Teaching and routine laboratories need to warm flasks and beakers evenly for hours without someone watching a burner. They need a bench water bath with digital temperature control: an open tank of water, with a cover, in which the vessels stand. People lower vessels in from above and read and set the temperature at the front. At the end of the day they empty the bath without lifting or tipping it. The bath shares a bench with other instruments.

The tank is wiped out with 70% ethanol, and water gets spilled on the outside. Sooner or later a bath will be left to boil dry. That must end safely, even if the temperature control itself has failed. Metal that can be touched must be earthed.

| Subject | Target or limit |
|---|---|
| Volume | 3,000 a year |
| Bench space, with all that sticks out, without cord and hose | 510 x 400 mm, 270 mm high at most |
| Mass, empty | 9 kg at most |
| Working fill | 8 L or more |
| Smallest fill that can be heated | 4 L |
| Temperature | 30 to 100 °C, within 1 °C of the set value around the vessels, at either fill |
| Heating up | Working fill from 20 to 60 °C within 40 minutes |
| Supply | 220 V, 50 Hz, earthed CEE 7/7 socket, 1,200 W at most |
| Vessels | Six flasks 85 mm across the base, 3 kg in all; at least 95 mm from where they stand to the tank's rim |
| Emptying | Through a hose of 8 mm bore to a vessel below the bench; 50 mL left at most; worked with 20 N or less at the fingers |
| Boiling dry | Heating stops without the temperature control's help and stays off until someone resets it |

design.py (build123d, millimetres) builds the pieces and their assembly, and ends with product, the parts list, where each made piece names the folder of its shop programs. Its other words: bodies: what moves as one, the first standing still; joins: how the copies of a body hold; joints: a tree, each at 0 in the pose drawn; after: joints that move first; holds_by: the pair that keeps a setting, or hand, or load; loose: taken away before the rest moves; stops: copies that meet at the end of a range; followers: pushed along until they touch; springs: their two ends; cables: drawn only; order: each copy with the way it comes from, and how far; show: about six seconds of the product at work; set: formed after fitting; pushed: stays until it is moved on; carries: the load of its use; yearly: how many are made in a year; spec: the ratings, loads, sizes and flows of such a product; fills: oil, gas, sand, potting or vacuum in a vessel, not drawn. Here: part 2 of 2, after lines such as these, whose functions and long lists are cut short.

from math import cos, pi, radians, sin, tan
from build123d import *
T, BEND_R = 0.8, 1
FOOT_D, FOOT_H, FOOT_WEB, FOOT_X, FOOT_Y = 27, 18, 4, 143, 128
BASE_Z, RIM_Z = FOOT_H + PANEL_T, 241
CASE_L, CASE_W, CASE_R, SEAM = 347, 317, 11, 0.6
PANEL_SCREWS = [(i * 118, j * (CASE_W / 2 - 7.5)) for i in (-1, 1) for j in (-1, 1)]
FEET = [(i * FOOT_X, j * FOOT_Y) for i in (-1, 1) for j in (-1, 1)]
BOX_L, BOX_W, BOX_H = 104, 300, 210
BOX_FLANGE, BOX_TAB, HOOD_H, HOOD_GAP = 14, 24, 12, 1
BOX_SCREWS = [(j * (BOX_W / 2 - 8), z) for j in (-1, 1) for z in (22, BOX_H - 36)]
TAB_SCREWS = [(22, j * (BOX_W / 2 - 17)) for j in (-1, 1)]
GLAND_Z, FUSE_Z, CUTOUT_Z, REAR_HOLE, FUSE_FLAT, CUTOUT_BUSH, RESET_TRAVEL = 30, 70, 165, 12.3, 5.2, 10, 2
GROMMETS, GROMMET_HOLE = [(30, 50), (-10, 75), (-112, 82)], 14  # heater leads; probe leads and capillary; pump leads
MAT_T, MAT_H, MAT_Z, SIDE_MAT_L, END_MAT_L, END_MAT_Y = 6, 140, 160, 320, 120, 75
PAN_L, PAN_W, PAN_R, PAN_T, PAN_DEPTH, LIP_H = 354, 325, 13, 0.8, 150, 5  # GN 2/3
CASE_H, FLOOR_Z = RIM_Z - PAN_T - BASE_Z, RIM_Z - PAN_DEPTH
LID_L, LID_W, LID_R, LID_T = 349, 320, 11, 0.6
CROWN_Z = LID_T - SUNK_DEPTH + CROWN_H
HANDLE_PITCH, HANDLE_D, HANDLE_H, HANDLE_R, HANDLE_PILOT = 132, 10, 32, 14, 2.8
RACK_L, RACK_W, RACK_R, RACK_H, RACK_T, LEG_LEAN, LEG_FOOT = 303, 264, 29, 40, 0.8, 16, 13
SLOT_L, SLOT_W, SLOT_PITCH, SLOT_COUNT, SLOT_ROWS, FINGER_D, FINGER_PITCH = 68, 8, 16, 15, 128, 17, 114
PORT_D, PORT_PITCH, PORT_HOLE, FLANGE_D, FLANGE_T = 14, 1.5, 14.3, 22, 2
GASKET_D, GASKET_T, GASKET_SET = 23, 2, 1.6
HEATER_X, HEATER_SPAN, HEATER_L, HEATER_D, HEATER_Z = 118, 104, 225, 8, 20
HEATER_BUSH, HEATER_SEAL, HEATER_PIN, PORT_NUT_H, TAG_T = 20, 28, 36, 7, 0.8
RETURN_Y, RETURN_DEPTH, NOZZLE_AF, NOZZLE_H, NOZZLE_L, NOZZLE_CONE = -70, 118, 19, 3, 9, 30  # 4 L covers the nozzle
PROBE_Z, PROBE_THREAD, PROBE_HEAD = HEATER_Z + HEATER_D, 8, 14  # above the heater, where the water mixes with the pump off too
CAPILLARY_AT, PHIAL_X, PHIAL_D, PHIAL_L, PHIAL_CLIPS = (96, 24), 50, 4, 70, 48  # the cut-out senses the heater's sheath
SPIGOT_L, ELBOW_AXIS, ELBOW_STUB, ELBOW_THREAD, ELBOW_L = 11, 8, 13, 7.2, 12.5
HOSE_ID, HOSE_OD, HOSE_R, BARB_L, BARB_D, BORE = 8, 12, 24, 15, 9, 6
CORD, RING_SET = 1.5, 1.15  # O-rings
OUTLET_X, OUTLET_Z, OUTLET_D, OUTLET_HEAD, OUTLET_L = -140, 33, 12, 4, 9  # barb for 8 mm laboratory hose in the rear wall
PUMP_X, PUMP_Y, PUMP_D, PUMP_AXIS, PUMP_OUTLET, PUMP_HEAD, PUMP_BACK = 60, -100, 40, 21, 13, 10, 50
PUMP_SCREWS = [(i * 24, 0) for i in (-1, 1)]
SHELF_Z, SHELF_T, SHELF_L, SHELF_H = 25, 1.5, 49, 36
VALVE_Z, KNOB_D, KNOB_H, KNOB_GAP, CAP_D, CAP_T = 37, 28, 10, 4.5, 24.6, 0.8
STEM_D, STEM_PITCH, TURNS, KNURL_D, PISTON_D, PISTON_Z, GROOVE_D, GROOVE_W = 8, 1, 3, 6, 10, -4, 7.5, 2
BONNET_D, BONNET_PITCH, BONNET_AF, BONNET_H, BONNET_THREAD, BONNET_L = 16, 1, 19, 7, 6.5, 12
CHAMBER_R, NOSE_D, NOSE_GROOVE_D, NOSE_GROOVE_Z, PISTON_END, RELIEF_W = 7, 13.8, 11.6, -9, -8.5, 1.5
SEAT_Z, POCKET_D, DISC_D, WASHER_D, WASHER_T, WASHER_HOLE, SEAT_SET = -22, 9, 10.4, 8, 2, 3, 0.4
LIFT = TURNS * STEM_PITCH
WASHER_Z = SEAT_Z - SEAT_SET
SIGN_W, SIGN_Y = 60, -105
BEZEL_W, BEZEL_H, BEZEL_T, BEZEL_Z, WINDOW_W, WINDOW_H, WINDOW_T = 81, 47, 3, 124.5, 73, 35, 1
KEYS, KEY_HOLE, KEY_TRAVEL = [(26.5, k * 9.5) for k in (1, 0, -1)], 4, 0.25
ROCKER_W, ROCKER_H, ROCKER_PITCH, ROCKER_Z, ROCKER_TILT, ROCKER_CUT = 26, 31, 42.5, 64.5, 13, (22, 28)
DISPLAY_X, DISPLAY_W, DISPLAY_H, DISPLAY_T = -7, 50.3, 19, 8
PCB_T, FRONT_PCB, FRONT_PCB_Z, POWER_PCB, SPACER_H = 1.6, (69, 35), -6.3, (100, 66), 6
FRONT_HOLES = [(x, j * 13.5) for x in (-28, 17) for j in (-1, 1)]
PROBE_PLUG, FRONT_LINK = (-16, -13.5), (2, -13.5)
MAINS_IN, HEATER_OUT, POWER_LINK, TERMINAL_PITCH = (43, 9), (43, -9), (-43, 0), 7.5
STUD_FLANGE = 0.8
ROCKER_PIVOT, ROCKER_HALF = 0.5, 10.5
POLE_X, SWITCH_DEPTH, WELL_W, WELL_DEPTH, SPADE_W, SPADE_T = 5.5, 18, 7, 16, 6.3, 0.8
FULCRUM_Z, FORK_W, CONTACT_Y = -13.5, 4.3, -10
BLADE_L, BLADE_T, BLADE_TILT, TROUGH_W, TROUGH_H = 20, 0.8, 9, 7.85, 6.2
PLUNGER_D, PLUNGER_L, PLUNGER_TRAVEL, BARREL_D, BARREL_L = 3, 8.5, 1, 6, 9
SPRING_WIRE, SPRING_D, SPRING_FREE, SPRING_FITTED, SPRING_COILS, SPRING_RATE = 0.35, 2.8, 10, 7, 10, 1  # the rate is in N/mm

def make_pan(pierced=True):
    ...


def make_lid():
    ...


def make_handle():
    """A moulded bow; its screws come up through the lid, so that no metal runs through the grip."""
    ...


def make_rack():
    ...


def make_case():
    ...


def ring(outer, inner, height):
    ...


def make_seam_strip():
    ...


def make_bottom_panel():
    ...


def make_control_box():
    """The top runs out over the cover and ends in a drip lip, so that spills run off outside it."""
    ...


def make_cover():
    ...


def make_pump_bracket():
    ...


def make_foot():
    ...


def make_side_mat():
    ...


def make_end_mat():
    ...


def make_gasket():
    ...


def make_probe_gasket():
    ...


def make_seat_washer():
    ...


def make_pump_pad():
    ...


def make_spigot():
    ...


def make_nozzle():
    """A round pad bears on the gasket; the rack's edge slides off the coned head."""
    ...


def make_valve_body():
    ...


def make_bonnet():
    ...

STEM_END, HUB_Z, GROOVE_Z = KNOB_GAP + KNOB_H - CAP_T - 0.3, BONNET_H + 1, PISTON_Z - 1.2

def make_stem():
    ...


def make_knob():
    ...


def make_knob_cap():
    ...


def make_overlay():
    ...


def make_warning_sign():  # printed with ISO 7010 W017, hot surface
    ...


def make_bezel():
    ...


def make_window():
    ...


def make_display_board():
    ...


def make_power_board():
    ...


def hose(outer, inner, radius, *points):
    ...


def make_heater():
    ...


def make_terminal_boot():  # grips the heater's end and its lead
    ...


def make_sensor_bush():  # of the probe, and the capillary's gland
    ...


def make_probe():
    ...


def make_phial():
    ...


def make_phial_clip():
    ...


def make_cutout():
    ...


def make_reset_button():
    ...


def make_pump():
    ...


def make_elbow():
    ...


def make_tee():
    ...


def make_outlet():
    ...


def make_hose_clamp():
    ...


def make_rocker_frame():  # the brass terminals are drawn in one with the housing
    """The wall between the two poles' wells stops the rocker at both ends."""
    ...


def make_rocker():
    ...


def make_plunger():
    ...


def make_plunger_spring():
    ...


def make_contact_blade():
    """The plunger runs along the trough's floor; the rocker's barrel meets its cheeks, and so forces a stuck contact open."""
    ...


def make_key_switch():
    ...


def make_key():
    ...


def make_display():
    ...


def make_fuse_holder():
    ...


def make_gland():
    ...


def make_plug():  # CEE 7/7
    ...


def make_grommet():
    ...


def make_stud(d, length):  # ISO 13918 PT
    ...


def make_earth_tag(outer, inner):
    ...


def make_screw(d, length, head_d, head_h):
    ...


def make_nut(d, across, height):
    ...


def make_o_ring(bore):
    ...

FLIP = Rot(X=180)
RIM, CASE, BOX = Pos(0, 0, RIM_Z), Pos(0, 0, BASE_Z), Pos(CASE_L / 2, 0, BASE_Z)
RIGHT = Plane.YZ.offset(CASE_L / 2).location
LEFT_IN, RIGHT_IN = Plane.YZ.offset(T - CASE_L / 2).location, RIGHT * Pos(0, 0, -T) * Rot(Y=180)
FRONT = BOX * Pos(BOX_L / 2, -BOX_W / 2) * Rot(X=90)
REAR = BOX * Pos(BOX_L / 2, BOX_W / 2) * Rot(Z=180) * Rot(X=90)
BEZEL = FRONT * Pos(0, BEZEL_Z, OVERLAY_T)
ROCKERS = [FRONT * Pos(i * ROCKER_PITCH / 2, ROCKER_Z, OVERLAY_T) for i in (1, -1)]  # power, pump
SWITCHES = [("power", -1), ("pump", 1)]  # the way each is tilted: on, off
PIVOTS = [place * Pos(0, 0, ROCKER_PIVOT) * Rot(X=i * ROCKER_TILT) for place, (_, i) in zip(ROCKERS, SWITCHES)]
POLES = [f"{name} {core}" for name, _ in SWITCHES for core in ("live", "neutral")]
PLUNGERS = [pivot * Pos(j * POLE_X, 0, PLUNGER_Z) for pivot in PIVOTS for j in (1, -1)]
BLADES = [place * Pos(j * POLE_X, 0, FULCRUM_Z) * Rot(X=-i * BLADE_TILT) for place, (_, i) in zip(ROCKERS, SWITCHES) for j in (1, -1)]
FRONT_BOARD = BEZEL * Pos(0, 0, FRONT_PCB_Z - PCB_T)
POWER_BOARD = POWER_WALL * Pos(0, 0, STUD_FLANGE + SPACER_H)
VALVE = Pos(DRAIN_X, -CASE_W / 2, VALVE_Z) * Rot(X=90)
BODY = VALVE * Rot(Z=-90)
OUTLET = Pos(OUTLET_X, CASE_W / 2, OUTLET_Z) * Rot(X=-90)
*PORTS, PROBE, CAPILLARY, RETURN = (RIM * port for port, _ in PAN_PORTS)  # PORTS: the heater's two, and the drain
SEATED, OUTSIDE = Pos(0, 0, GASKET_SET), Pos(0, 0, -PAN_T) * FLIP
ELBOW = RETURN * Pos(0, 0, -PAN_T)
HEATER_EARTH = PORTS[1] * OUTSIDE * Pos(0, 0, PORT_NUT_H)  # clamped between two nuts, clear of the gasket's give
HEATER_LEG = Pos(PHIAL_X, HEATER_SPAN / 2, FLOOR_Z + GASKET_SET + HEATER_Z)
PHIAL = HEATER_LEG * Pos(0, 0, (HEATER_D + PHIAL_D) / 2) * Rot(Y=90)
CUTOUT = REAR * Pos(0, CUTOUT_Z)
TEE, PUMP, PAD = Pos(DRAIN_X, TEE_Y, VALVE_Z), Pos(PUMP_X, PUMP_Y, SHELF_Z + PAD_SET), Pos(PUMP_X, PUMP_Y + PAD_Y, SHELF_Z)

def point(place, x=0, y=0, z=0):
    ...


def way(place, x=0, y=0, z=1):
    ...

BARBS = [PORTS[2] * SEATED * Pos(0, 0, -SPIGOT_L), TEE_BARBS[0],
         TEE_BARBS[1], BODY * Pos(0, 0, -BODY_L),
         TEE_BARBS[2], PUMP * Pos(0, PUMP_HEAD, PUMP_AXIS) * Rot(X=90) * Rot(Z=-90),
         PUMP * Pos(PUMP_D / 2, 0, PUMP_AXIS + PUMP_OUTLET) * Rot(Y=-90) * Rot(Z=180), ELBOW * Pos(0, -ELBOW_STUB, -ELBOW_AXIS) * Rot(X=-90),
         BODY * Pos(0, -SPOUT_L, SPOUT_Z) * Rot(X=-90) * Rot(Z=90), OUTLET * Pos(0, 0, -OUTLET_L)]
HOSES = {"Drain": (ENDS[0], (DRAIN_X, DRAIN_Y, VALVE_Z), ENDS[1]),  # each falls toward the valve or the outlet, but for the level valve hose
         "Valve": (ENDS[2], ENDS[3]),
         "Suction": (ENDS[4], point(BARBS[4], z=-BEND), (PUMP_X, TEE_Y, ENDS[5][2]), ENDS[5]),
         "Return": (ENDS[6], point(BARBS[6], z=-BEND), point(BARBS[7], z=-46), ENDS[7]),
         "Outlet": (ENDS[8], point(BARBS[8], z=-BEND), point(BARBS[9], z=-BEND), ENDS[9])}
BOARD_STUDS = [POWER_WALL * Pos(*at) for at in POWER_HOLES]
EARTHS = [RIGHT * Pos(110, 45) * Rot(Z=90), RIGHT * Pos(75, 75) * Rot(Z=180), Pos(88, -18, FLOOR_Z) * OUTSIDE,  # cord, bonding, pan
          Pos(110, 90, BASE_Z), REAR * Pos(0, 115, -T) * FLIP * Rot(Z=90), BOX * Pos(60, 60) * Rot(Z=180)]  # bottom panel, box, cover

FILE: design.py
SCREWS = {"panel": [Pos(*at, FOOT_H) * FLIP for at in PANEL_SCREWS],
          "feet": [Pos(*at, FOOT_H - FOOT_WEB - 0.8) * FLIP for at in FEET],
          "box": [RIGHT_IN * Pos(-y, z + BASE_Z) for y, z in BOX_SCREWS],
          "cover": [RIGHT * Pos(y, z + BASE_Z, BOX_L) for y, z in BOX_SCREWS],
          "tabs": [BOX * Pos(*at, -T) * FLIP for at in TAB_SCREWS],
          "pump": [PAD * Pos(*at, -SHELF_T) * FLIP for at in PUMP_SCREWS],
          "lid": [RIM * Pos(i * HANDLE_PITCH / 2, 0, CROWN_Z - LID_T) * FLIP for i in (-1, 1)]}
PLUG = Pos(290, 290, 18.5) * Rot(Z=-35) * Rot(X=-90)

if __name__ == "__main__":
    gasket, probe_gasket, foot, side_mat, end_mat = make_gasket(), make_probe_gasket(), make_foot(), make_side_mat(), make_end_mat()
    boot, clip, nut_m8 = make_terminal_boot(), make_phial_clip(), make_nut(8, 13, 4)
    screw, board_screw, port_nut, nut_m4, nut_m3 = make_screw(3.5, 9.5, 6.6, 2.9), make_screw(2.2, 6.5, 4.2, 1.83), make_nut(PORT_D, 21, PORT_NUT_H), make_nut(4, 7, 3.2), make_nut(3, 5.5, 2.4)
    frame, rocker, switch, key, clamp, grommet = make_rocker_frame(), make_rocker(), make_key_switch(), make_key(), make_hose_clamp(), make_grommet()
    plunger, plunger_spring, contact_blade = make_plunger(), make_plunger_spring(), make_contact_blade()
    stud_m3, stud_m4, tag, washer, lock_washer, spacer = make_stud(3, 12), make_stud(4, 10), make_earth_tag(8, 4.3), ring(9, 4.3, 0.8), ring(8, 4.3, 0.5), ring(6, 3.2, SPACER_H)
    assembly = Compound(children=[
        CASE * make_case(),  # Case-1
        LEFT_IN * Pos(0, BASE_Z + CASE_H / 2) * make_seam_strip(),  # Seam strip-1
        Pos(PUMP_X, T - CASE_W / 2, SHELF_Z) * Rot(Z=-90) * make_pump_bracket(),  # Pump bracket-1
        Pos(0, 0, FOOT_H) * make_bottom_panel(),  # Bottom panel-1
        *[Pos(*at, FOOT_H) * foot for at in FEET],  # Foot
        *[Pos(*at, FOOT_H - FOOT_WEB) * FLIP * washer for at in FEET],  # Foot washer
        BOX * make_control_box(),  # Control box-1
        BOX * make_cover(),  # Cover-1
        *[place * screw for places in SCREWS.values() for place in places],  # Screw
        *[Rot(Z=turn) * Pos(0, CASE_W / 2 - T, MAT_Z) * Rot(X=90) * side_mat for turn in (0, 180)],  # Side mat
        *[wall * Pos(u, MAT_Z) * end_mat for wall, u in ((LEFT_IN, -END_MAT_Y), (LEFT_IN, END_MAT_Y), (RIGHT_IN, -END_MAT_Y))],  # End mat
        RIM * make_pan(),  # Pan-1
        RIM * make_lid(),  # Lid-1
        RIM * Pos(0, 0, CROWN_Z) * make_handle(),  # Handle-1
        Pos(0, 0, FLOOR_Z) * make_rack(),  # Rack-1
        *[port * gasket for port in (*PORTS, RETURN)],  # Gasket
        *[place * port_nut for place in (*(port * OUTSIDE for port in PORTS), HEATER_EARTH * Pos(0, 0, TAG_T + 1))],  # Port nut
        Pos(HEATER_X, 0, FLOOR_Z) * SEATED * make_heater(),  # Heater-1
        HEATER_EARTH * make_earth_tag(22, PORT_HOLE),  # Heater earth tag-1
        HEATER_EARTH * Pos(0, 0, TAG_T) * ring(24, 15, 1),  # Heater lock washer-1
        *[port * SEATED * boot for port in PORTS[:2]],  # Terminal boot
        PORTS[2] * SEATED * make_spigot(),  # Spigot-1
        RETURN * SEATED * make_nozzle(),  # Nozzle-1
        ELBOW * make_elbow(),  # Elbow-1
        ELBOW * Pos(0, 0, -RING_SET / 2) * make_o_ring(15),  # Elbow O-ring-1
        *[place * probe_gasket for place in (PROBE, CAPILLARY * OUTSIDE)],  # Probe gasket
        PROBE * SEATED * make_probe(),  # Probe-1
        CAPILLARY * OUTSIDE * SEATED * make_sensor_bush(),  # Capillary gland-1
        *[place * nut_m8 for place in (PROBE * OUTSIDE, CAPILLARY)],  # Probe nut
        PHIAL * make_phial(),  # Cut-out phial-1
        *[HEATER_LEG * Pos(i * PHIAL_CLIPS / 2, 0) * clip for i in (-1, 1)],  # Phial clip
        CUTOUT * make_cutout(),  # Cut-out-1
        CUTOUT * make_reset_button(),  # Reset button-1
        CUTOUT * make_nut(CUTOUT_BUSH, 16, 5),  # Cut-out nut-1
        PAD * make_pump_pad(),  # Pump pad-1
        PUMP * make_pump(),  # Pump-1
        TEE * make_tee(),  # Tee-1
        OUTLET * make_outlet(),  # Drain outlet-1
        OUTLET * Pos(0, 0, -T) * FLIP * make_nut(OUTLET_D, 18, 6),  # Outlet nut-1
        hose(HOSE_OD, HOSE_ID, HOSE_R, *HOSES["Drain"]),  # Drain hose-1
        hose(HOSE_OD, HOSE_ID, HOSE_R, *HOSES["Valve"]),  # Valve hose-1
        hose(HOSE_OD, HOSE_ID, HOSE_R, *HOSES["Suction"]),  # Suction hose-1
        hose(HOSE_OD, HOSE_ID, HOSE_R, *HOSES["Return"]),  # Return hose-1
        hose(HOSE_OD, HOSE_ID, HOSE_R, *HOSES["Outlet"]),  # Outlet hose-1
        *[place * Pos(0, 0, -5) * clamp for place in BARBS],  # Hose clamp
        BODY * make_valve_body(),  # Valve body-1
        VALVE * make_bonnet(),  # Bonnet-1
        VALVE * Pos(0, 0, NOSE_GROOVE_Z - GROOVE_W / 2) * make_o_ring(11.5),  # Bonnet O-ring-1
        VALVE * make_stem(),  # Stem-1
        VALVE * Pos(0, 0, GROOVE_Z - GROOVE_W / 2) * make_o_ring(7),  # Stem O-ring-1
        VALVE * Pos(0, 0, WASHER_Z) * make_seat_washer(),  # Seat washer-1
        VALVE * make_knob(),  # Knob-1
        VALVE * Pos(0, 0, KNOB_GAP + KNOB_H - CAP_T) * make_knob_cap(),  # Knob cap-1
        FRONT * make_overlay(),  # Overlay-1
        BOX * Pos(BOX_L / 2, SIGN_Y, BOX_H) * make_warning_sign(),  # Warning sign-1
        BEZEL * make_bezel(),  # Bezel-1
        BEZEL * Pos(0, 0, BEZEL_T - WINDOW_T) * make_window(),  # Window-1
        FRONT_BOARD * make_display_board(),  # Display board-1
        FRONT_BOARD * Pos(DISPLAY_X, 0, PCB_T) * make_display(),  # LED display-1
        *[FRONT_BOARD * Pos(*at, PCB_T) * switch for at in KEYS],  # Key switch
        *[FRONT_BOARD * Pos(*at, PCB_T) * key for at in KEYS],  # Key
        *[FRONT_BOARD * Pos(*at) * FLIP * board_screw for at in FRONT_HOLES],  # Board screw
        *[place * frame for place in ROCKERS],  # Rocker switch
        *[place * rocker for place in PIVOTS],  # Rocker
        *[place * plunger for place in PLUNGERS],  # Plunger
        *[place * plunger_spring for place in PLUNGERS],  # Plunger spring
        *[place * contact_blade for place in BLADES],  # Contact blade
        POWER_BOARD * make_power_board(),  # Power board-1
        *[place * stud_m3 for place in BOARD_STUDS],  # Stud
        *[place * Pos(0, 0, STUD_FLANGE) * spacer for place in BOARD_STUDS],  # Spacer
        *[place * Pos(0, 0, STUD_FLANGE + SPACER_H + PCB_T) * nut_m3 for place in BOARD_STUDS],  # Nut
        *[place * stud_m4 for place in EARTHS],  # Earth stud
        *[place * Pos(0, 0, STUD_FLANGE) * tag for place in EARTHS],  # Earth tag
        *[place * Pos(0, 0, STUD_FLANGE + 0.8) * lock_washer for place in EARTHS],  # Lock washer
        *[place * Pos(0, 0, STUD_FLANGE + 1.3) * nut_m4 for place in EARTHS],  # Earth nut
        *[RIGHT * Pos(*at) * grommet for at in GROMMETS],  # Grommet
        REAR * Pos(0, GLAND_Z) * make_gland(),  # Cord gland-1
        REAR * Pos(0, GLAND_Z, -T) * FLIP * make_nut(12, 18, 6),  # Gland nut-1
        REAR * Pos(0, FUSE_Z) * make_fuse_holder(),  # Fuse holder-1
        REAR * Pos(0, FUSE_Z, -T) * FLIP * make_nut(12, 18, 6),  # Fuse holder nut-1
        PLUG * make_plug(),  # Mains plug-1
    ])


def made(folder, material, finish, **more):
    return {"folder": folder, "material": material, "finish": finish, **more}


def bought(name, material, finish, **more):
    return {"bought": name, "material": material, "finish": finish, **more}


def thread(male, d, pitch, z0, z1, y=0):
    return {"male": male, "d": d, "pitch": pitch, "from": [0, y, z0], "to": [0, y, z1]}


def copies(name, *numbers):
    return [f"{name}-{n}" for n in numbers]


def screws(group):
    first = 1 + sum(len(SCREWS[g]) for g in list(SCREWS)[:list(SCREWS).index(group)])
    return copies("Screw", *range(first, first + len(SCREWS[group])))


def put(names, source=None, travel=30, **more):
    return {"put": [names] if isinstance(names, str) else names, **({"from": source, "travel": travel} if source else {}), **more}


def earth_stack(n):
    return [put(f"{name}-{n}", way(EARTHS[n - 1]), 12) for name in ("Earth tag", "Lock washer", "Earth nut")]


def lead(colour, *stops, d=2.2):  # the harness has silicone insulation
    return {"d": d, "finish": f"{colour} rubber", "through": [["frame", at, direction] for at, direction in stops]}


def leaving(place, at, direction):
    return point(place, *at), way(place, *direction)


def arriving(place, at, direction):
    return point(place, *at), way(place, *(-v for v in direction))


def blade(n, i, y):
    return ROCKERS[n], (i * POLE_X, y, -SWITCH_DEPTH - 9), (0, 0, -1)


def click(*poles):
    return [part for n in poles for part in (f"Plunger spring-{n}", [f"Plunger-{n}", f"Contact blade-{n}"])]


def terminal(at, j):
    return POWER_BOARD, (at[0], at[1] + j * TERMINAL_PITCH / 2, PCB_T + 3), (0, 0, 1)


def earth(n):
    return EARTHS[n - 1], (14.5, 0, STUD_FLANGE + 1.7), (1, 0, 0)


def cutout_blade(i, j):
    return CUTOUT, (9 * i, 12 * j, -T - 38), (0, 0, -1)


def through(n, u, v):
    return [leaving(RIGHT, (GROMMETS[n][0] + u, GROMMETS[n][1] + v, z), (0, 0, -1)) for z in (6, -6)]


UP, DOWN, X_PLUS, X_MINUS, Y_PLUS, Y_MINUS = (0, 0, 1), (0, 0, -1), (1, 0, 0), (-1, 0, 0), (0, 1, 0), (0, -1, 0)
WHITE, STAINLESS, STEEL = "white paint", "stainless steel 304", "steel DC01"
CORD_END = leaving(REAR, (0, GLAND_Z, -14), DOWN)
HEATER_ENDS = [(port * SEATED, (0, 0, -HEATER_PIN), DOWN) for port in PORTS[:2]]
BARBED = ["Spigot-1", "Tee-1", "Tee-1", "Valve body-1", "Tee-1", "Pump-1", "Pump-1", "Elbow-1", "Valve body-1", "Drain outlet-1"]
HOSE_NAMES = [f"{name} hose-1" for name in HOSES]
CUTOUT_NAME, KEY_NAME = "capillary thermal cut-out 120 C 250 V 16 A, two poles, manual reset", "sealed tactile switch 6 x 6 x 11, IP67, 2.5 N"
ROCKER_NAME = f"lit rocker switch, two poles, 250 V 16 A, 45 N mm; plunger springs: wire {SPRING_WIRE}, free length {SPRING_FREE}, {SPRING_COILS} active coils, {SPRING_RATE} N/mm"
ROCKER_PRESS, ROCKER_CURVE = (0, 8, 4.1), [(0, 4.9), (11, 2.9), (15, -0.7), (2 * ROCKER_TILT, -2.1)]  # the blades tip from 11 to 15 degrees
LID_N, RACK_N, SEAT_TOUCH = 5.7, 5.6, 360 * SEAT_SET / STEM_PITCH

product = {
    "name": "Digital laboratory water bath",
    "yearly": 3000,
    "pieces": {
        "Case": made("case", STEEL, WHITE),
        "Seam strip": made("seam_strip", STEEL, WHITE),
        "Pump bracket": made("pump_bracket", STEEL, WHITE),
        "Bottom panel": made("bottom_panel", STEEL, WHITE),
        "Control box": made("control_box", STEEL, WHITE),
        "Cover": made("cover", STEEL, WHITE),
        "Foot": made("foot", "rubber EPDM", "black rubber"),
        "Side mat": made("side_mat", "felt", "yellow felt"),  # glass-fibre felt
        "End mat": made("end_mat", "felt", "yellow felt"),  # glass-fibre felt
        "Pan": made("pan", STAINLESS, "stainless steel"),
        "Lid": made("lid", STAINLESS, "stainless steel"),
        "Handle": made("handle", "PPS-GF40", "black plastic"),
        "Rack": made("rack", STAINLESS, "stainless steel"),
        "Gasket": made("gasket", "silicone", "#8c2a1c rubber"),
        "Probe gasket": made("probe_gasket", "silicone", "#8c2a1c rubber"),
        "Seat washer": made("seat_washer", "rubber EPDM", "black rubber"),
        "Pump pad": made("pump_pad", "rubber EPDM", "black rubber"),
        "Spigot": made("spigot", STAINLESS, "stainless steel", threads=[thread(True, PORT_D, PORT_PITCH, -PORT_PITCH, -SPIGOT_L)]),
        "Nozzle": made("nozzle", "brass C360", "brass", threads=[thread(True, PORT_D, PORT_PITCH, -1.5 * PORT_PITCH, -NOZZLE_L)]),
        "Valve body": made("valve_body", "PPS-GF40", "black plastic", threads=[thread(False, BONNET_D, BONNET_PITCH, -2, -BONNET_THREAD - 0.5)]),  # the bonnet goes in with thread lock
        "Bonnet": made("bonnet", "brass C360", "nickel", threads=[thread(True, BONNET_D, BONNET_PITCH, -1.5, -BONNET_THREAD), thread(False, STEM_D, STEM_PITCH, BONNET_H, PISTON_Z + LIFT)]),
        "Stem": made("stem", "stainless steel 303", "stainless steel", threads=[thread(True, STEM_D, STEM_PITCH, HUB_Z, PISTON_Z + RELIEF_W)]),
        "Knob": made("knob", "ABS", "#efe9d2 plastic"),
        "Knob cap": made("knob_cap", "PC", "#e2b020 plastic"),
        "Overlay": made("overlay", "polyester film", "#b4b6bc plastic"),
        "Warning sign": made("warning_sign", "polyester film", "#f2c010 plastic"),
        "Bezel": made("bezel", "PC-ABS V0", "#2c2c2e plastic"),
        "Window": made("window", "PET", "#3a2a2a clear"),
        "Display board": made("display_board", "FR4", "green plastic"),
        "Power board": made("power_board", "FR4", "green plastic"),
        "Heater": bought("tubular immersion heater 220 V 1000 W, U form, M14x1.5 bushes", STAINLESS, "stainless steel", grams=170,
                         threads=[thread(True, PORT_D, PORT_PITCH, 0, -HEATER_BUSH, j * HEATER_SPAN / 2) for j in (-1, 1)]),
        "Terminal boot": bought("silicone terminal boot for 8 mm heater ends", "silicone", "#8c2a1c rubber", grams=2),
        "Probe": bought("temperature sensor NTC 10k in an angled stainless tube 4 x 110, M8", STAINLESS, "stainless steel", grams=13, threads=[thread(True, PROBE_THREAD, 1.25, 0, -9)]),
        "Cut-out": bought(CUTOUT_NAME, "bakelite", "black plastic", grams=55, threads=[thread(True, CUTOUT_BUSH, 0.75, -T, 7 - T)]),
        "Reset button": bought(CUTOUT_NAME, "PA6 V0", "#c0281e plastic", grams=0.3),
        "Cut-out phial": bought("stainless phial 4 x 70, supplied on the cut-out's capillary", STAINLESS, "stainless steel", grams=4),
        "Capillary gland": bought("stuffing gland M8 with a split seal, for a 1.2 mm capillary", STAINLESS, "stainless steel", grams=6, threads=[thread(True, PROBE_THREAD, 1.25, 0, -9)]),
        "Phial clip": bought("spring clip for a 4 mm phial on an 8 mm element", "stainless spring steel 301", "stainless steel", grams=0.5, flexible=True),
        "Pump": bought("magnet-drive hot water pump 220 V 6 W, 4 L/min, potted with its leads, IP68", "PPS-GF40", "black plastic", grams=150),
        "Elbow": bought("hose elbow, M14x1.5 female to 8 mm barb", STAINLESS, "stainless steel", grams=20, threads=[thread(False, PORT_D, PORT_PITCH, -RING_SET, -ELBOW_THREAD)]),
        "Tee": bought("hose tee, three 8 mm barbs", "PVDF", "white plastic", grams=5),
        "Drain outlet": bought("bulkhead hose union M12x1.5, two 8 mm barbs", STAINLESS, "stainless steel", grams=18, threads=[thread(True, OUTLET_D, 1.5, 0, -OUTLET_L)]),
        **{f"{name} hose": bought("silicone hose 8 x 12", "silicone", "#e6e6e0 rubber", tube=HOSE_OD) for name in HOSES},
        "Hose clamp": bought("stepless ear clamp 13.3 x 7", STAINLESS, "stainless steel", grams=1.5, flexible=True),
        "Rocker switch": bought(ROCKER_NAME, "PA6 V0", "black plastic", grams=12),
        "Rocker": bought(ROCKER_NAME, "PC V0", "#0c8a5c plastic", grams=2),
        "Plunger": bought(ROCKER_NAME, "PA6 V0", "white plastic"),
        "Plunger spring": bought(ROCKER_NAME, "spring steel", "steel"),
        "Contact blade": bought(ROCKER_NAME, "brass C260", "silver"),
        "Key switch": bought(KEY_NAME, "PA6", "black plastic", grams=0.3),
        "Key": bought(KEY_NAME, "PA6", "black plastic", grams=0.1),
        "LED display": bought("LED display CC56-12SRWA, four red digits, 0.1 W", "PC", "#401010 plastic", grams=8),
        "Fuse holder": bought("panel fuse holder with fuse 5 x 20, T6.3 A 250 V", "bakelite", "black plastic", grams=8, threads=[thread(True, 12, 1, 0, -10)]),
        "Mains plug": bought("mains plug CEE 7/7 with earth, on a cord 3 x 0.75", "PVC", "black plastic", grams=60),
        "Grommet": bought("rubber grommet 8 x 14", "rubber EPDM", "black rubber"),
        "Stud": bought("weld stud M3x12", STAINLESS, "stainless steel", threads=[thread(True, 3, 0.5, STUD_FLANGE, 12)]),
        "Earth stud": bought("weld stud M4x10", STAINLESS, "stainless steel", threads=[thread(True, 4, 0.7, STUD_FLANGE, 10)]),
        "Earth tag": bought("crimp ring terminal M4", "copper", "tin"),
        "Heater earth tag": bought("crimp ring terminal M14", "copper", "tin"),
        "Heater lock washer": bought("serrated lock washer DIN 6798 M14", STAINLESS, "stainless steel"),
        "Fuse holder nut": bought("panel nut M12x1, supplied with the fuse holder", "brass C360", "nickel", threads=[thread(False, 12, 1, 0, 6)]),
        "Lock washer": bought("serrated lock washer DIN 6798 M4", STAINLESS, "stainless steel"),
        "Spacer": bought("nylon spacer 6 x 3.2 x 6", "PA6", "white plastic"),
        "Cord gland": {"bought": "GLAND M12", "finish": "black plastic"},
        **{name: {"bought": size, "material": "rubber EPDM"} for name, size in (("Elbow O-ring", "ORING 15x1.5"), ("Bonnet O-ring", "ORING 11.5x1.5"), ("Stem O-ring", "ORING 7x1.5"))},
        **{name: bought(size, STAINLESS, "stainless steel") for name, size in (
            ("Screw", "TAPPING 3.5x9.5"), ("Board screw", "TAPPING 2.2x6.5"), ("Foot washer", "ISO7089 M4"), ("Port nut", "ISO4035 M14x1.5"), ("Probe nut", "ISO4035 M8"),
            ("Nut", "ISO4032 M3"), ("Earth nut", "ISO4032 M4"), ("Gland nut", "ISO4035 M12x1.5"), ("Outlet nut", "ISO4035 M12x1.5"), ("Cut-out nut", "ISO4035 M10x0.75"))}},
    "bodies": {"frame": ["Case-1"], "lid": ["Lid-1", "Handle-1", *screws("lid")], "rack": ["Rack-1"], "stem": ["Stem-1", "Stem O-ring-1", "Seat washer-1", "Knob-1", "Knob cap-1"],
               "power rocker": ["Rocker-1"], "pump rocker": ["Rocker-2"], "set key": ["Key-1"], "up key": ["Key-2"], "down key": ["Key-3"], "reset button": ["Reset button-1"],
               **{f"{pole} {name.lower()}": [f"{name}-{n + 1}"] for n, pole in enumerate(POLES) for name in ("Plunger", "Contact blade")}},
    "joins": [
        *[[name, "Case-1", "weld"] for name in ("Seam strip-1", "Pump bracket-1")],  # spot welds
        *[[name, "Case-1", "weld"] for name in copies("Stud", 1, 2, 3, 4)],  # stud welds
        *[[f"Earth stud-{n + 1}", f"{name}-1", "weld"] for n, name in enumerate(("Case", "Case", "Pan", "Bottom panel", "Control box", "Cover"))],
        ["Pan-1", "Case-1", "glue"],  # a silicone bead under the rim, left undrawn
        ["Control box-1", "Case-1", "glue"],  # the screws carry the box; an undrawn silicone bead keeps spills out
        *[[name, "Case-1", "glue"] for name in copies("Side mat", 1, 2) + copies("End mat", 1, 2, 3)],
        ["Overlay-1", "Control box-1", "glue"], ["Warning sign-1", "Control box-1", "glue"], ["Window-1", "Bezel-1", "glue"], ["Knob cap-1", "Knob-1", "glue"], ["Knob-1", "Stem-1", "press"],  # on a knurl
        *[[name, "Control box-1", "snap"] for name in ("Bezel-1", "Rocker switch-1", "Rocker switch-2")],
        *[[name, "Display board-1", "solder"] for name in ["LED display-1"] + copies("Key switch", 1, 2, 3)],
        *[[clip, other, "clamp"] for clip in copies("Phial clip", 1, 2) for other in ("Heater-1", "Cut-out phial-1")],
        *[[name, "Heater-1", "press"] for name in copies("Terminal boot", 1, 2)],  # stretched on
        *[[HOSE_NAMES[n // 2], other, "clamp"] for n, barbed in enumerate(BARBED) for other in (f"Hose clamp-{n + 1}", barbed)]],
    "joints": [
        {"name": "lid", "type": "slide", "on": "frame", "moves": "lid", "at": point(RIM), "axis": UP, "range": [0, 200], "loose": True},
        {"name": "rack", "type": "slide", "on": "frame", "moves": "rack", "at": (0, 0, FLOOR_Z), "axis": UP, "range": [0, PAN_DEPTH + 5], "loose": True, "after": {"lid": 200}},
        {"name": "drain", "type": "screw", "on": "frame", "moves": "stem", "at": point(VALVE), "axis": Y_MINUS, "pitch": STEM_PITCH, "range": [0, 360 * TURNS]},
        *[{"name": name, "type": "hinge", "on": "frame", "moves": f"{name} rocker", "at": point(ROCKERS[n], z=ROCKER_PIVOT), "axis": (-i, 0, 0), "range": [0, 2 * ROCKER_TILT],
           "holds_by": [f"Plunger-{2 * n + 1}", f"Contact blade-{2 * n + 1}"]} for n, (name, i) in enumerate(SWITCHES)],
        *[{"name": f"{pole} plunger", "type": "slide", "on": f"{SWITCHES[n // 2][0]} rocker", "moves": f"{pole} plunger", "at": point(PLUNGERS[n]), "axis": way(PLUNGERS[n]), "range": [0, PLUNGER_TRAVEL]}
          for n, pole in enumerate(POLES)],
        *[{"name": f"{pole} contact", "type": "hinge", "on": "frame", "moves": f"{pole} contact blade", "at": point(BLADES[n]), "axis": (SWITCHES[n // 2][1], 0, 0), "range": [0, 2 * BLADE_TILT]}
          for n, pole in enumerate(POLES)],
        {"name": "reset", "type": "slide", "on": "frame", "moves": "reset button", "at": point(CUTOUT), "axis": Y_MINUS, "range": [0, RESET_TRAVEL]},
        *[{"name": name, "type": "slide", "on": "frame", "moves": f"{name} key", "at": point(BEZEL, *at), "axis": Y_PLUS, "range": [0, KEY_TRAVEL]} for name, at in zip(("set", "up", "down"), KEYS)]],
    "stops": [{"joint": "drain", "at": 0, "between": ["Stem-1", "Valve body-1"]}, {"joint": "drain", "at": 360 * TURNS, "between": ["Stem-1", "Bonnet-1"]}],
    "followers": [follower for n, pole in enumerate(POLES) for follower in (
        {"joint": f"{pole} plunger", "between": [f"Plunger-{n + 1}", f"Contact blade-{n + 1}"], "toward": -1},
        {"joint": f"{pole} contact", "between": [f"Contact blade-{n + 1}", f"Rocker-{n // 2 + 1}"], "pushed": True})],
    "springs": [{"copy": f"Plunger spring-{n + 1}", "from": [f"{pole} plunger", point(PLUNGERS[n])], "to": [f"{SWITCHES[n // 2][0]} rocker", point(PLUNGERS[n], z=SPRING_FITTED)]}
                for n, pole in enumerate(POLES)],
    "cables": [
        lead("black", leaving(PLUG, (0, 0, 0), DOWN), ((250, 235, 12), (-0.5, -0.8, 0.3)), leaving(REAR, (0, GLAND_Z, 24), DOWN), CORD_END, d=6.4),
        lead("brown", CORD_END, ((225, 100, 66), UP), arriving(REAR, (0, FUSE_Z, -34), DOWN)),
        lead("brown", leaving(REAR, (0, FUSE_Z + 4, -34), DOWN), arriving(*blade(0, 1, CONTACT_Y))),
        lead("blue", CORD_END, arriving(*blade(0, -1, CONTACT_Y))),
        lead("brown", leaving(*blade(0, 1, 0)), ((240, 40, 165), (0, 0.8, 0.6)), arriving(*terminal(MAINS_IN, 1))),
        lead("blue", leaving(*blade(0, -1, 0)), ((232, 40, 155), (0, 0.8, 0.6)), arriving(*terminal(MAINS_IN, -1))),
        lead("brown", leaving(*blade(0, 1, 0)), ((230, -92, 80), X_MINUS), arriving(*blade(1, 1, CONTACT_Y))),
        lead("blue", leaving(*blade(0, -1, 0)), ((220, -84, 74), X_MINUS), arriving(*blade(1, -1, CONTACT_Y))),
        *[lead(colour, leaving(*blade(1, i, 0)), *through(2, 2 * i, 0), ((120, -128 + 2 * i, 70), X_MINUS), arriving(PUMP, (PUMP_D / 2 - 1, -40 + 2 * i, PUMP_AXIS), X_PLUS))
          for colour, i in (("brown", 1), ("blue", -1))],
        *[lead(colour, leaving(*terminal(HEATER_OUT, j)), ((205, 92 + 4 * j, 182), (0.6, -0.4, 0.7)), arriving(*cutout_blade(-j, 1))) for colour, j in (("brown", -1), ("blue", 1))],
        *[lead(colour, leaving(*cutout_blade(i, -1)), ((214 - 4 * i, 70, 100), (0, -0.6, -0.8)), *through(0, 1.5 * i, 1.5),  # the leads dip on their way, so that drips fall off them
               ((136, 42 * i, 32), (-0.7, 0.7 * i, 0)), leaving(HEATER_ENDS[i > 0][0], (0, 0, -HEATER_PIN - 7), UP), arriving(*HEATER_ENDS[i > 0])) for colour, i in (("brown", 1), ("blue", -1))],
        lead("#7aa81e", CORD_END, ((200, 112, 78), X_MINUS), arriving(*earth(1))),
        lead("#7aa81e", leaving(*earth(2)), ((192, 42, 62), DOWN), *through(0, 0, -2), arriving(*earth(3))),
        lead("#7aa81e", leaving(*earth(3)), ((152, 20, 74), (0.3, 1, 0)), arriving(HEATER_EARTH, (21.5, 0, 1.7), X_PLUS)),
        lead("#7aa81e", leaving(*earth(3)), ((140, 30, 65), DOWN), ((146, 70, 30), Y_PLUS), arriving(*earth(4))),
        lead("#7aa81e", leaving(*earth(2)), ((200, 55, 85), (0.7, 0.7, 0)), ((225, 135, 106), (0, 0.9, 0.4)), arriving(*earth(5))),
        lead("#7aa81e", leaving(*earth(5)), ((255, 110, 110), Y_MINUS), ((215, 40, 45), DOWN), arriving(*earth(6))),
        {"d": 1.2, "finish": "stainless steel", "through": [["frame", *stop] for stop in (  # the cut-out's capillary, sleeved in the box
            leaving(CUTOUT, (12, -20, -15), Y_MINUS), ((205, 30, 88), (0, -0.9, -0.4)), *through(1, 0, 3), ((120, 16, 62), X_MINUS), arriving(CAPILLARY * OUTSIDE * SEATED, (0, 0, 3.5), UP))]},
        {"d": 1.2, "finish": "stainless steel", "through": [["frame", *stop] for stop in (
            leaving(CAPILLARY * OUTSIDE * SEATED, (0, 0, -9), DOWN), ((99, 38, FLOOR_Z + 27), Y_PLUS), arriving(PHIAL, (0, 0, PHIAL_L / 2), UP))]},
        *[lead("white", leaving(PROBE, (i, 0, GASKET_SET - 9), DOWN), ((142, -4 - i, 68), X_PLUS),
               ((180, GROMMETS[1][0] - i, GROMMETS[1][1]), X_PLUS), arriving(FRONT_BOARD, (PROBE_PLUG[0] + i, PROBE_PLUG[1], 0), DOWN), d=1.4) for i in (-1, 1)],
        *[lead(colour, leaving(POWER_BOARD, (POWER_LINK[0], POWER_LINK[1] - u, PCB_T), UP), ((215 + u, -20, 160), Y_MINUS),
               arriving(FRONT_BOARD, (FRONT_LINK[0] + u, FRONT_LINK[1], 0), DOWN), d=1.4) for colour, u in (("red", -2), ("black", 0), ("yellow", 2))]],
    "order": [
        put("Case-1"), put("Seam strip-1", X_PLUS), put("Pump bracket-1", Y_PLUS), put(copies("Stud", 1, 2, 3, 4) + copies("Earth stud", 1, 2), X_PLUS),
        {"group": "box", "steps": [
            put("Control box-1"), put("Earth stud-5", Y_MINUS), *earth_stack(5), put("Overlay-1", Y_MINUS), put("Warning sign-1", UP), put(["Cut-out-1", "Reset button-1"], Y_MINUS),
            put(["Cord gland-1", "Fuse holder-1", "Cut-out nut-1"], Y_PLUS, 40), put(["Gland nut-1", "Fuse holder nut-1"], Y_MINUS, 40)]},
        put(copies("Grommet", 1, 2, 3), X_PLUS), put(copies("Spacer", 1, 2, 3, 4), X_PLUS), put("Power board-1", X_PLUS), put(copies("Nut", 1, 2, 3, 4), X_PLUS),
        *earth_stack(1), *earth_stack(2), put("@box", X_PLUS, 60), put(screws("box"), X_MINUS, 15),
        put("Side mat-1", Y_MINUS), put("Side mat-2", Y_PLUS), put(copies("End mat", 1, 2), X_PLUS), put("End mat-3", X_MINUS),
        put("Drain outlet-1", Y_PLUS), put("Outlet nut-1", Y_MINUS), put("Hose clamp-10", Y_MINUS), put("Outlet hose-1", Y_MINUS, 15), put("Hose clamp-9", X_PLUS),
        put("Valve body-1", path=[(30, 0, 0), (0, 20, 0), (0, 0, -60)]),
        {"group": "valve", "steps": [put("Stem-1"), put(["Stem O-ring-1", "Seat washer-1"], Y_PLUS), put("Bonnet-1", Y_MINUS), put("Bonnet O-ring-1", Y_PLUS)]},
        put("@valve", Y_MINUS), put("Knob-1", Y_MINUS), put("Knob cap-1", Y_MINUS),
        put("Hose clamp-4", Y_PLUS), put("Valve hose-1", Y_PLUS, 20), put("Hose clamp-3", Y_PLUS), put("Tee-1", Y_PLUS, 20),
        put("Hose clamp-2", Y_PLUS), put("Drain hose-1", Y_PLUS, 20), put("Hose clamp-1", UP), put("Hose clamp-5", X_PLUS), put("Suction hose-1", X_PLUS, 20),
        {"group": "pan", "steps": [
            put("Pan-1"), put("Earth stud-3", DOWN), put(copies("Gasket", 1, 2, 3) + ["Probe gasket-1"], UP), put(["Heater-1", "Spigot-1", "Probe-1"], UP, 40),
            put(copies("Port nut", 1, 2, 3) + ["Probe nut-1"], DOWN, 40), put("Heater earth tag-1", DOWN, 40), put("Heater lock washer-1", DOWN, 40), put("Port nut-4", DOWN, 40),
            put(copies("Terminal boot", 1, 2), DOWN), put("Gasket-4", way(RETURN), 10), put("Elbow O-ring-1", way(RETURN, z=-1)), put("Elbow-1", way(RETURN, z=-1)),
            put("Nozzle-1", way(RETURN), 15), put("Hose clamp-8", way(BARBS[7], z=-1)), put("Return hose-1", way(BARBS[7], z=-1), 20), put("Hose clamp-7", X_MINUS), *earth_stack(3)]},
        put("@pan", UP, 200),  # clamps 1, 6 and 7 ride on their hoses and are pinched through the open bottom, where the pump also goes in and comes out
        put("Hose clamp-6", Y_MINUS, 15), {"group": "pump", "steps": [put("Pump-1"), put("Pump pad-1", DOWN)]},
        put("@pump", path=[(-30, 0, 0), (0, 0, 5), (-40, 0, 0), (0, 20, 0), (0, 0, -80)]), put(screws("pump"), DOWN),
        put("Probe gasket-2", DOWN), put("Capillary gland-1", DOWN), put("Probe nut-2", UP), put("Cut-out phial-1", UP), put(copies("Phial clip", 1, 2), UP),
        {"group": "controller", "steps": [
            put("Display board-1"), put("LED display-1", Y_MINUS), *[put([f"Key switch-{n}", f"Key-{n}"], Y_MINUS) for n in (1, 2, 3)],
            put("Bezel-1", Y_MINUS), put(copies("Board screw", 1, 2, 3, 4), Y_PLUS), put("Window-1", Y_MINUS)]},
        put("@controller", Y_MINUS),
        *[put([f"Rocker switch-{n}", f"Rocker-{n}", *(f"{name}-{k}" for name in ("Plunger", "Plunger spring", "Contact blade") for k in (2 * n - 1, 2 * n))], Y_MINUS, 40) for n in (1, 2)],
        {"group": "bottom", "steps": [put("Bottom panel-1"), put("Earth stud-4", UP), *earth_stack(4), put(copies("Foot", 1, 2, 3, 4), DOWN),
                                      put(copies("Foot washer", 1, 2, 3, 4), DOWN), put(screws("feet"), DOWN)]},
        put("@bottom", DOWN), put(screws("panel"), DOWN),
        {"group": "cover", "steps": [put("Cover-1"), put("Earth stud-6", UP), *earth_stack(6)]},
        put("@cover", path=[(0, 0, -HOOD_H), (110, 0, 0)]), put(screws("cover"), X_PLUS), put(screws("tabs"), DOWN), put("Mains plug-1", UP),
        put("Rack-1", UP, 160), {"group": "lid", "steps": [put("Lid-1"), put("Handle-1", UP), put(screws("lid"), DOWN)]}, put("@lid", UP)],
    "show": [{"move": {"power": 2 * ROCKER_TILT}, "seconds": 0.3}, {"move": {"lid": 140}, "seconds": 1.2}, {"move": {"power": 0}, "seconds": 0.3}, {"light": True, "seconds": 0.4},
             {"move": {"set": KEY_TRAVEL}, "seconds": 0.2}, {"move": {"set": 0, "up": KEY_TRAVEL}, "seconds": 0.2}, {"move": {"up": 0, "pump": 2 * ROCKER_TILT}, "seconds": 0.4},
             {"move": {"lid": 0}, "seconds": 1.2}, {"move": {"pump": 0, "power": 2 * ROCKER_TILT}, "seconds": 0.4}, {"light": False, "seconds": 0.2}, {"move": {"drain": 360 * TURNS}, "seconds": 1.4}],
    "carries": [{"on": ["Rack-1"], "newtons": 40}],
    "fills": [{"in": "Pan-1", "of": "water", "litres": 9.5}],  # 109 deep, over the return nozzle
    "spec": {
        "size": [CASE_L / 2 + BOX_L + HOOD_GAP + T + PAN_L / 2, None, RIM_Z + CROWN_Z + HANDLE_H], "volts": 220, "watts": 1000, "hot": {"Heater-1": 110},
        "grams": 17600,  # 8,100 empty, and the fill
        "wetted": ["Pan-1", "Lid-1", *screws("lid"), "Rack-1", "Heater-1", "Probe-1", "Spigot-1", *copies("Gasket", 1, 2, 3, 4), *copies("Probe gasket", 1, 2), "Nozzle-1", "Elbow-1", "Elbow O-ring-1",
                   "Cut-out phial-1", *copies("Phial clip", 1, 2), "Capillary gland-1", "Probe nut-2", "Pump-1", "Tee-1", *HOSE_NAMES, "Drain outlet-1",
                   "Valve body-1", "Seat washer-1", "Stem-1", "Stem O-ring-1", "Bonnet-1", "Bonnet O-ring-1"],
        "meets": ["water", "ethanol"], "range_c": [5, 100], "mates": [],  # vessels stand loose on the rack

        "flows": [{"of": "water", "bar": 0.02, "in": point(PORTS[2], z=1), "out": point(OUTLET, z=OUTLET_HEAD + BARB_L - 1), "open": {"drain": 360 * TURNS}, "shut": {"drain": 0}, "bore": 4},
                  {"of": "water", "bar": 0.15, "in": point(PORTS[2], z=1), "out": point(RETURN, z=2), "bore": 5}],
        "acts": [
            {"act": "close the drain", "joint": "drain", "from": 360 * TURNS, "to": 0, "grip": "Knob-1", "at": point(VALVE, KNOB_D / 2, 0, KNOB_GAP + KNOB_H / 2), "hold": "Case-1",
             "by": [["Stem O-ring-1", "Bonnet-1"], ["Seat washer-1", "Valve body-1"]], "curve": [[360 * TURNS, 40], [SEAT_TOUCH, 40], [0, 200]], "source": "worked"},
            {"act": "lift the lid", "joint": "lid", "from": 0, "to": 60, "grip": "Handle-1", "at": point(RIM, z=CROWN_Z + HANDLE_H - HANDLE_D), "hold": "Case-1", "curve": [[0, LID_N], [60, LID_N]], "source": "worked"},
            {"act": "lift the rack", "joint": "rack", "from": 0, "to": PAN_DEPTH, "grip": "Rack-1", "at": ((FINGER_D - FINGER_PITCH) / 2, 0, FLOOR_Z + RACK_H - RACK_T / 2), "hold": "Case-1",
             "curve": [[0, RACK_N], [PAN_DEPTH, RACK_N]], "source": "worked"},
            {"act": "switch the power on", "joint": "power", "from": 2 * ROCKER_TILT, "to": 0, "grip": "Rocker-1", "at": point(PIVOTS[0], *ROCKER_PRESS), "hold": "Case-1",
             "by": click(1, 2), "curve": [(2 * ROCKER_TILT - turn, force) for turn, force in ROCKER_CURVE], "source": "worked"},
            *[{"act": f"key press, {name}", "joint": name, "from": 0, "to": KEY_TRAVEL, "grip": f"Key-{n + 1}", "at": point(FRONT_BOARD, *KEYS[n], PCB_T + 11), "hold": "Case-1",
               "by": ["snap dome of the bought switch"], "curve": [[0, 0.5], [0.15, 2.5], [0.22, 1.3], [KEY_TRAVEL, 2.5]], "source": "usual value"} for n, name in enumerate(("set", "up", "down"))],
            {"act": "start the pump", "joint": "pump", "from": 0, "to": 2 * ROCKER_TILT, "grip": "Rocker-2", "at": point(PIVOTS[1], *ROCKER_PRESS), "hold": "Case-1",
             "by": click(3, 4), "curve": ROCKER_CURVE, "source": "worked"},
            {"act": "hose on barb", "mate": "hose 8 x 12", "from": 0, "to": BARB_L, "at": point(OUTLET, z=OUTLET_HEAD + BARB_L), "hold": "Case-1",
             "by": ["silicone hose stretched over the outlet's barb"], "curve": [[0, 0], [5, 20], [BARB_L, 25]], "source": "usual value"},
            {"act": "open the drain", "joint": "drain", "from": 0, "to": 360 * TURNS, "grip": "Knob-1", "at": point(VALVE, KNOB_D / 2, 0, KNOB_GAP + KNOB_H / 2), "hold": "Case-1",
             "by": [["Stem O-ring-1", "Bonnet-1"], ["Seat washer-1", "Valve body-1"]], "curve": [[0, 130], [SEAT_TOUCH, 40], [360 * TURNS, 40]], "source": "worked"}]},
}
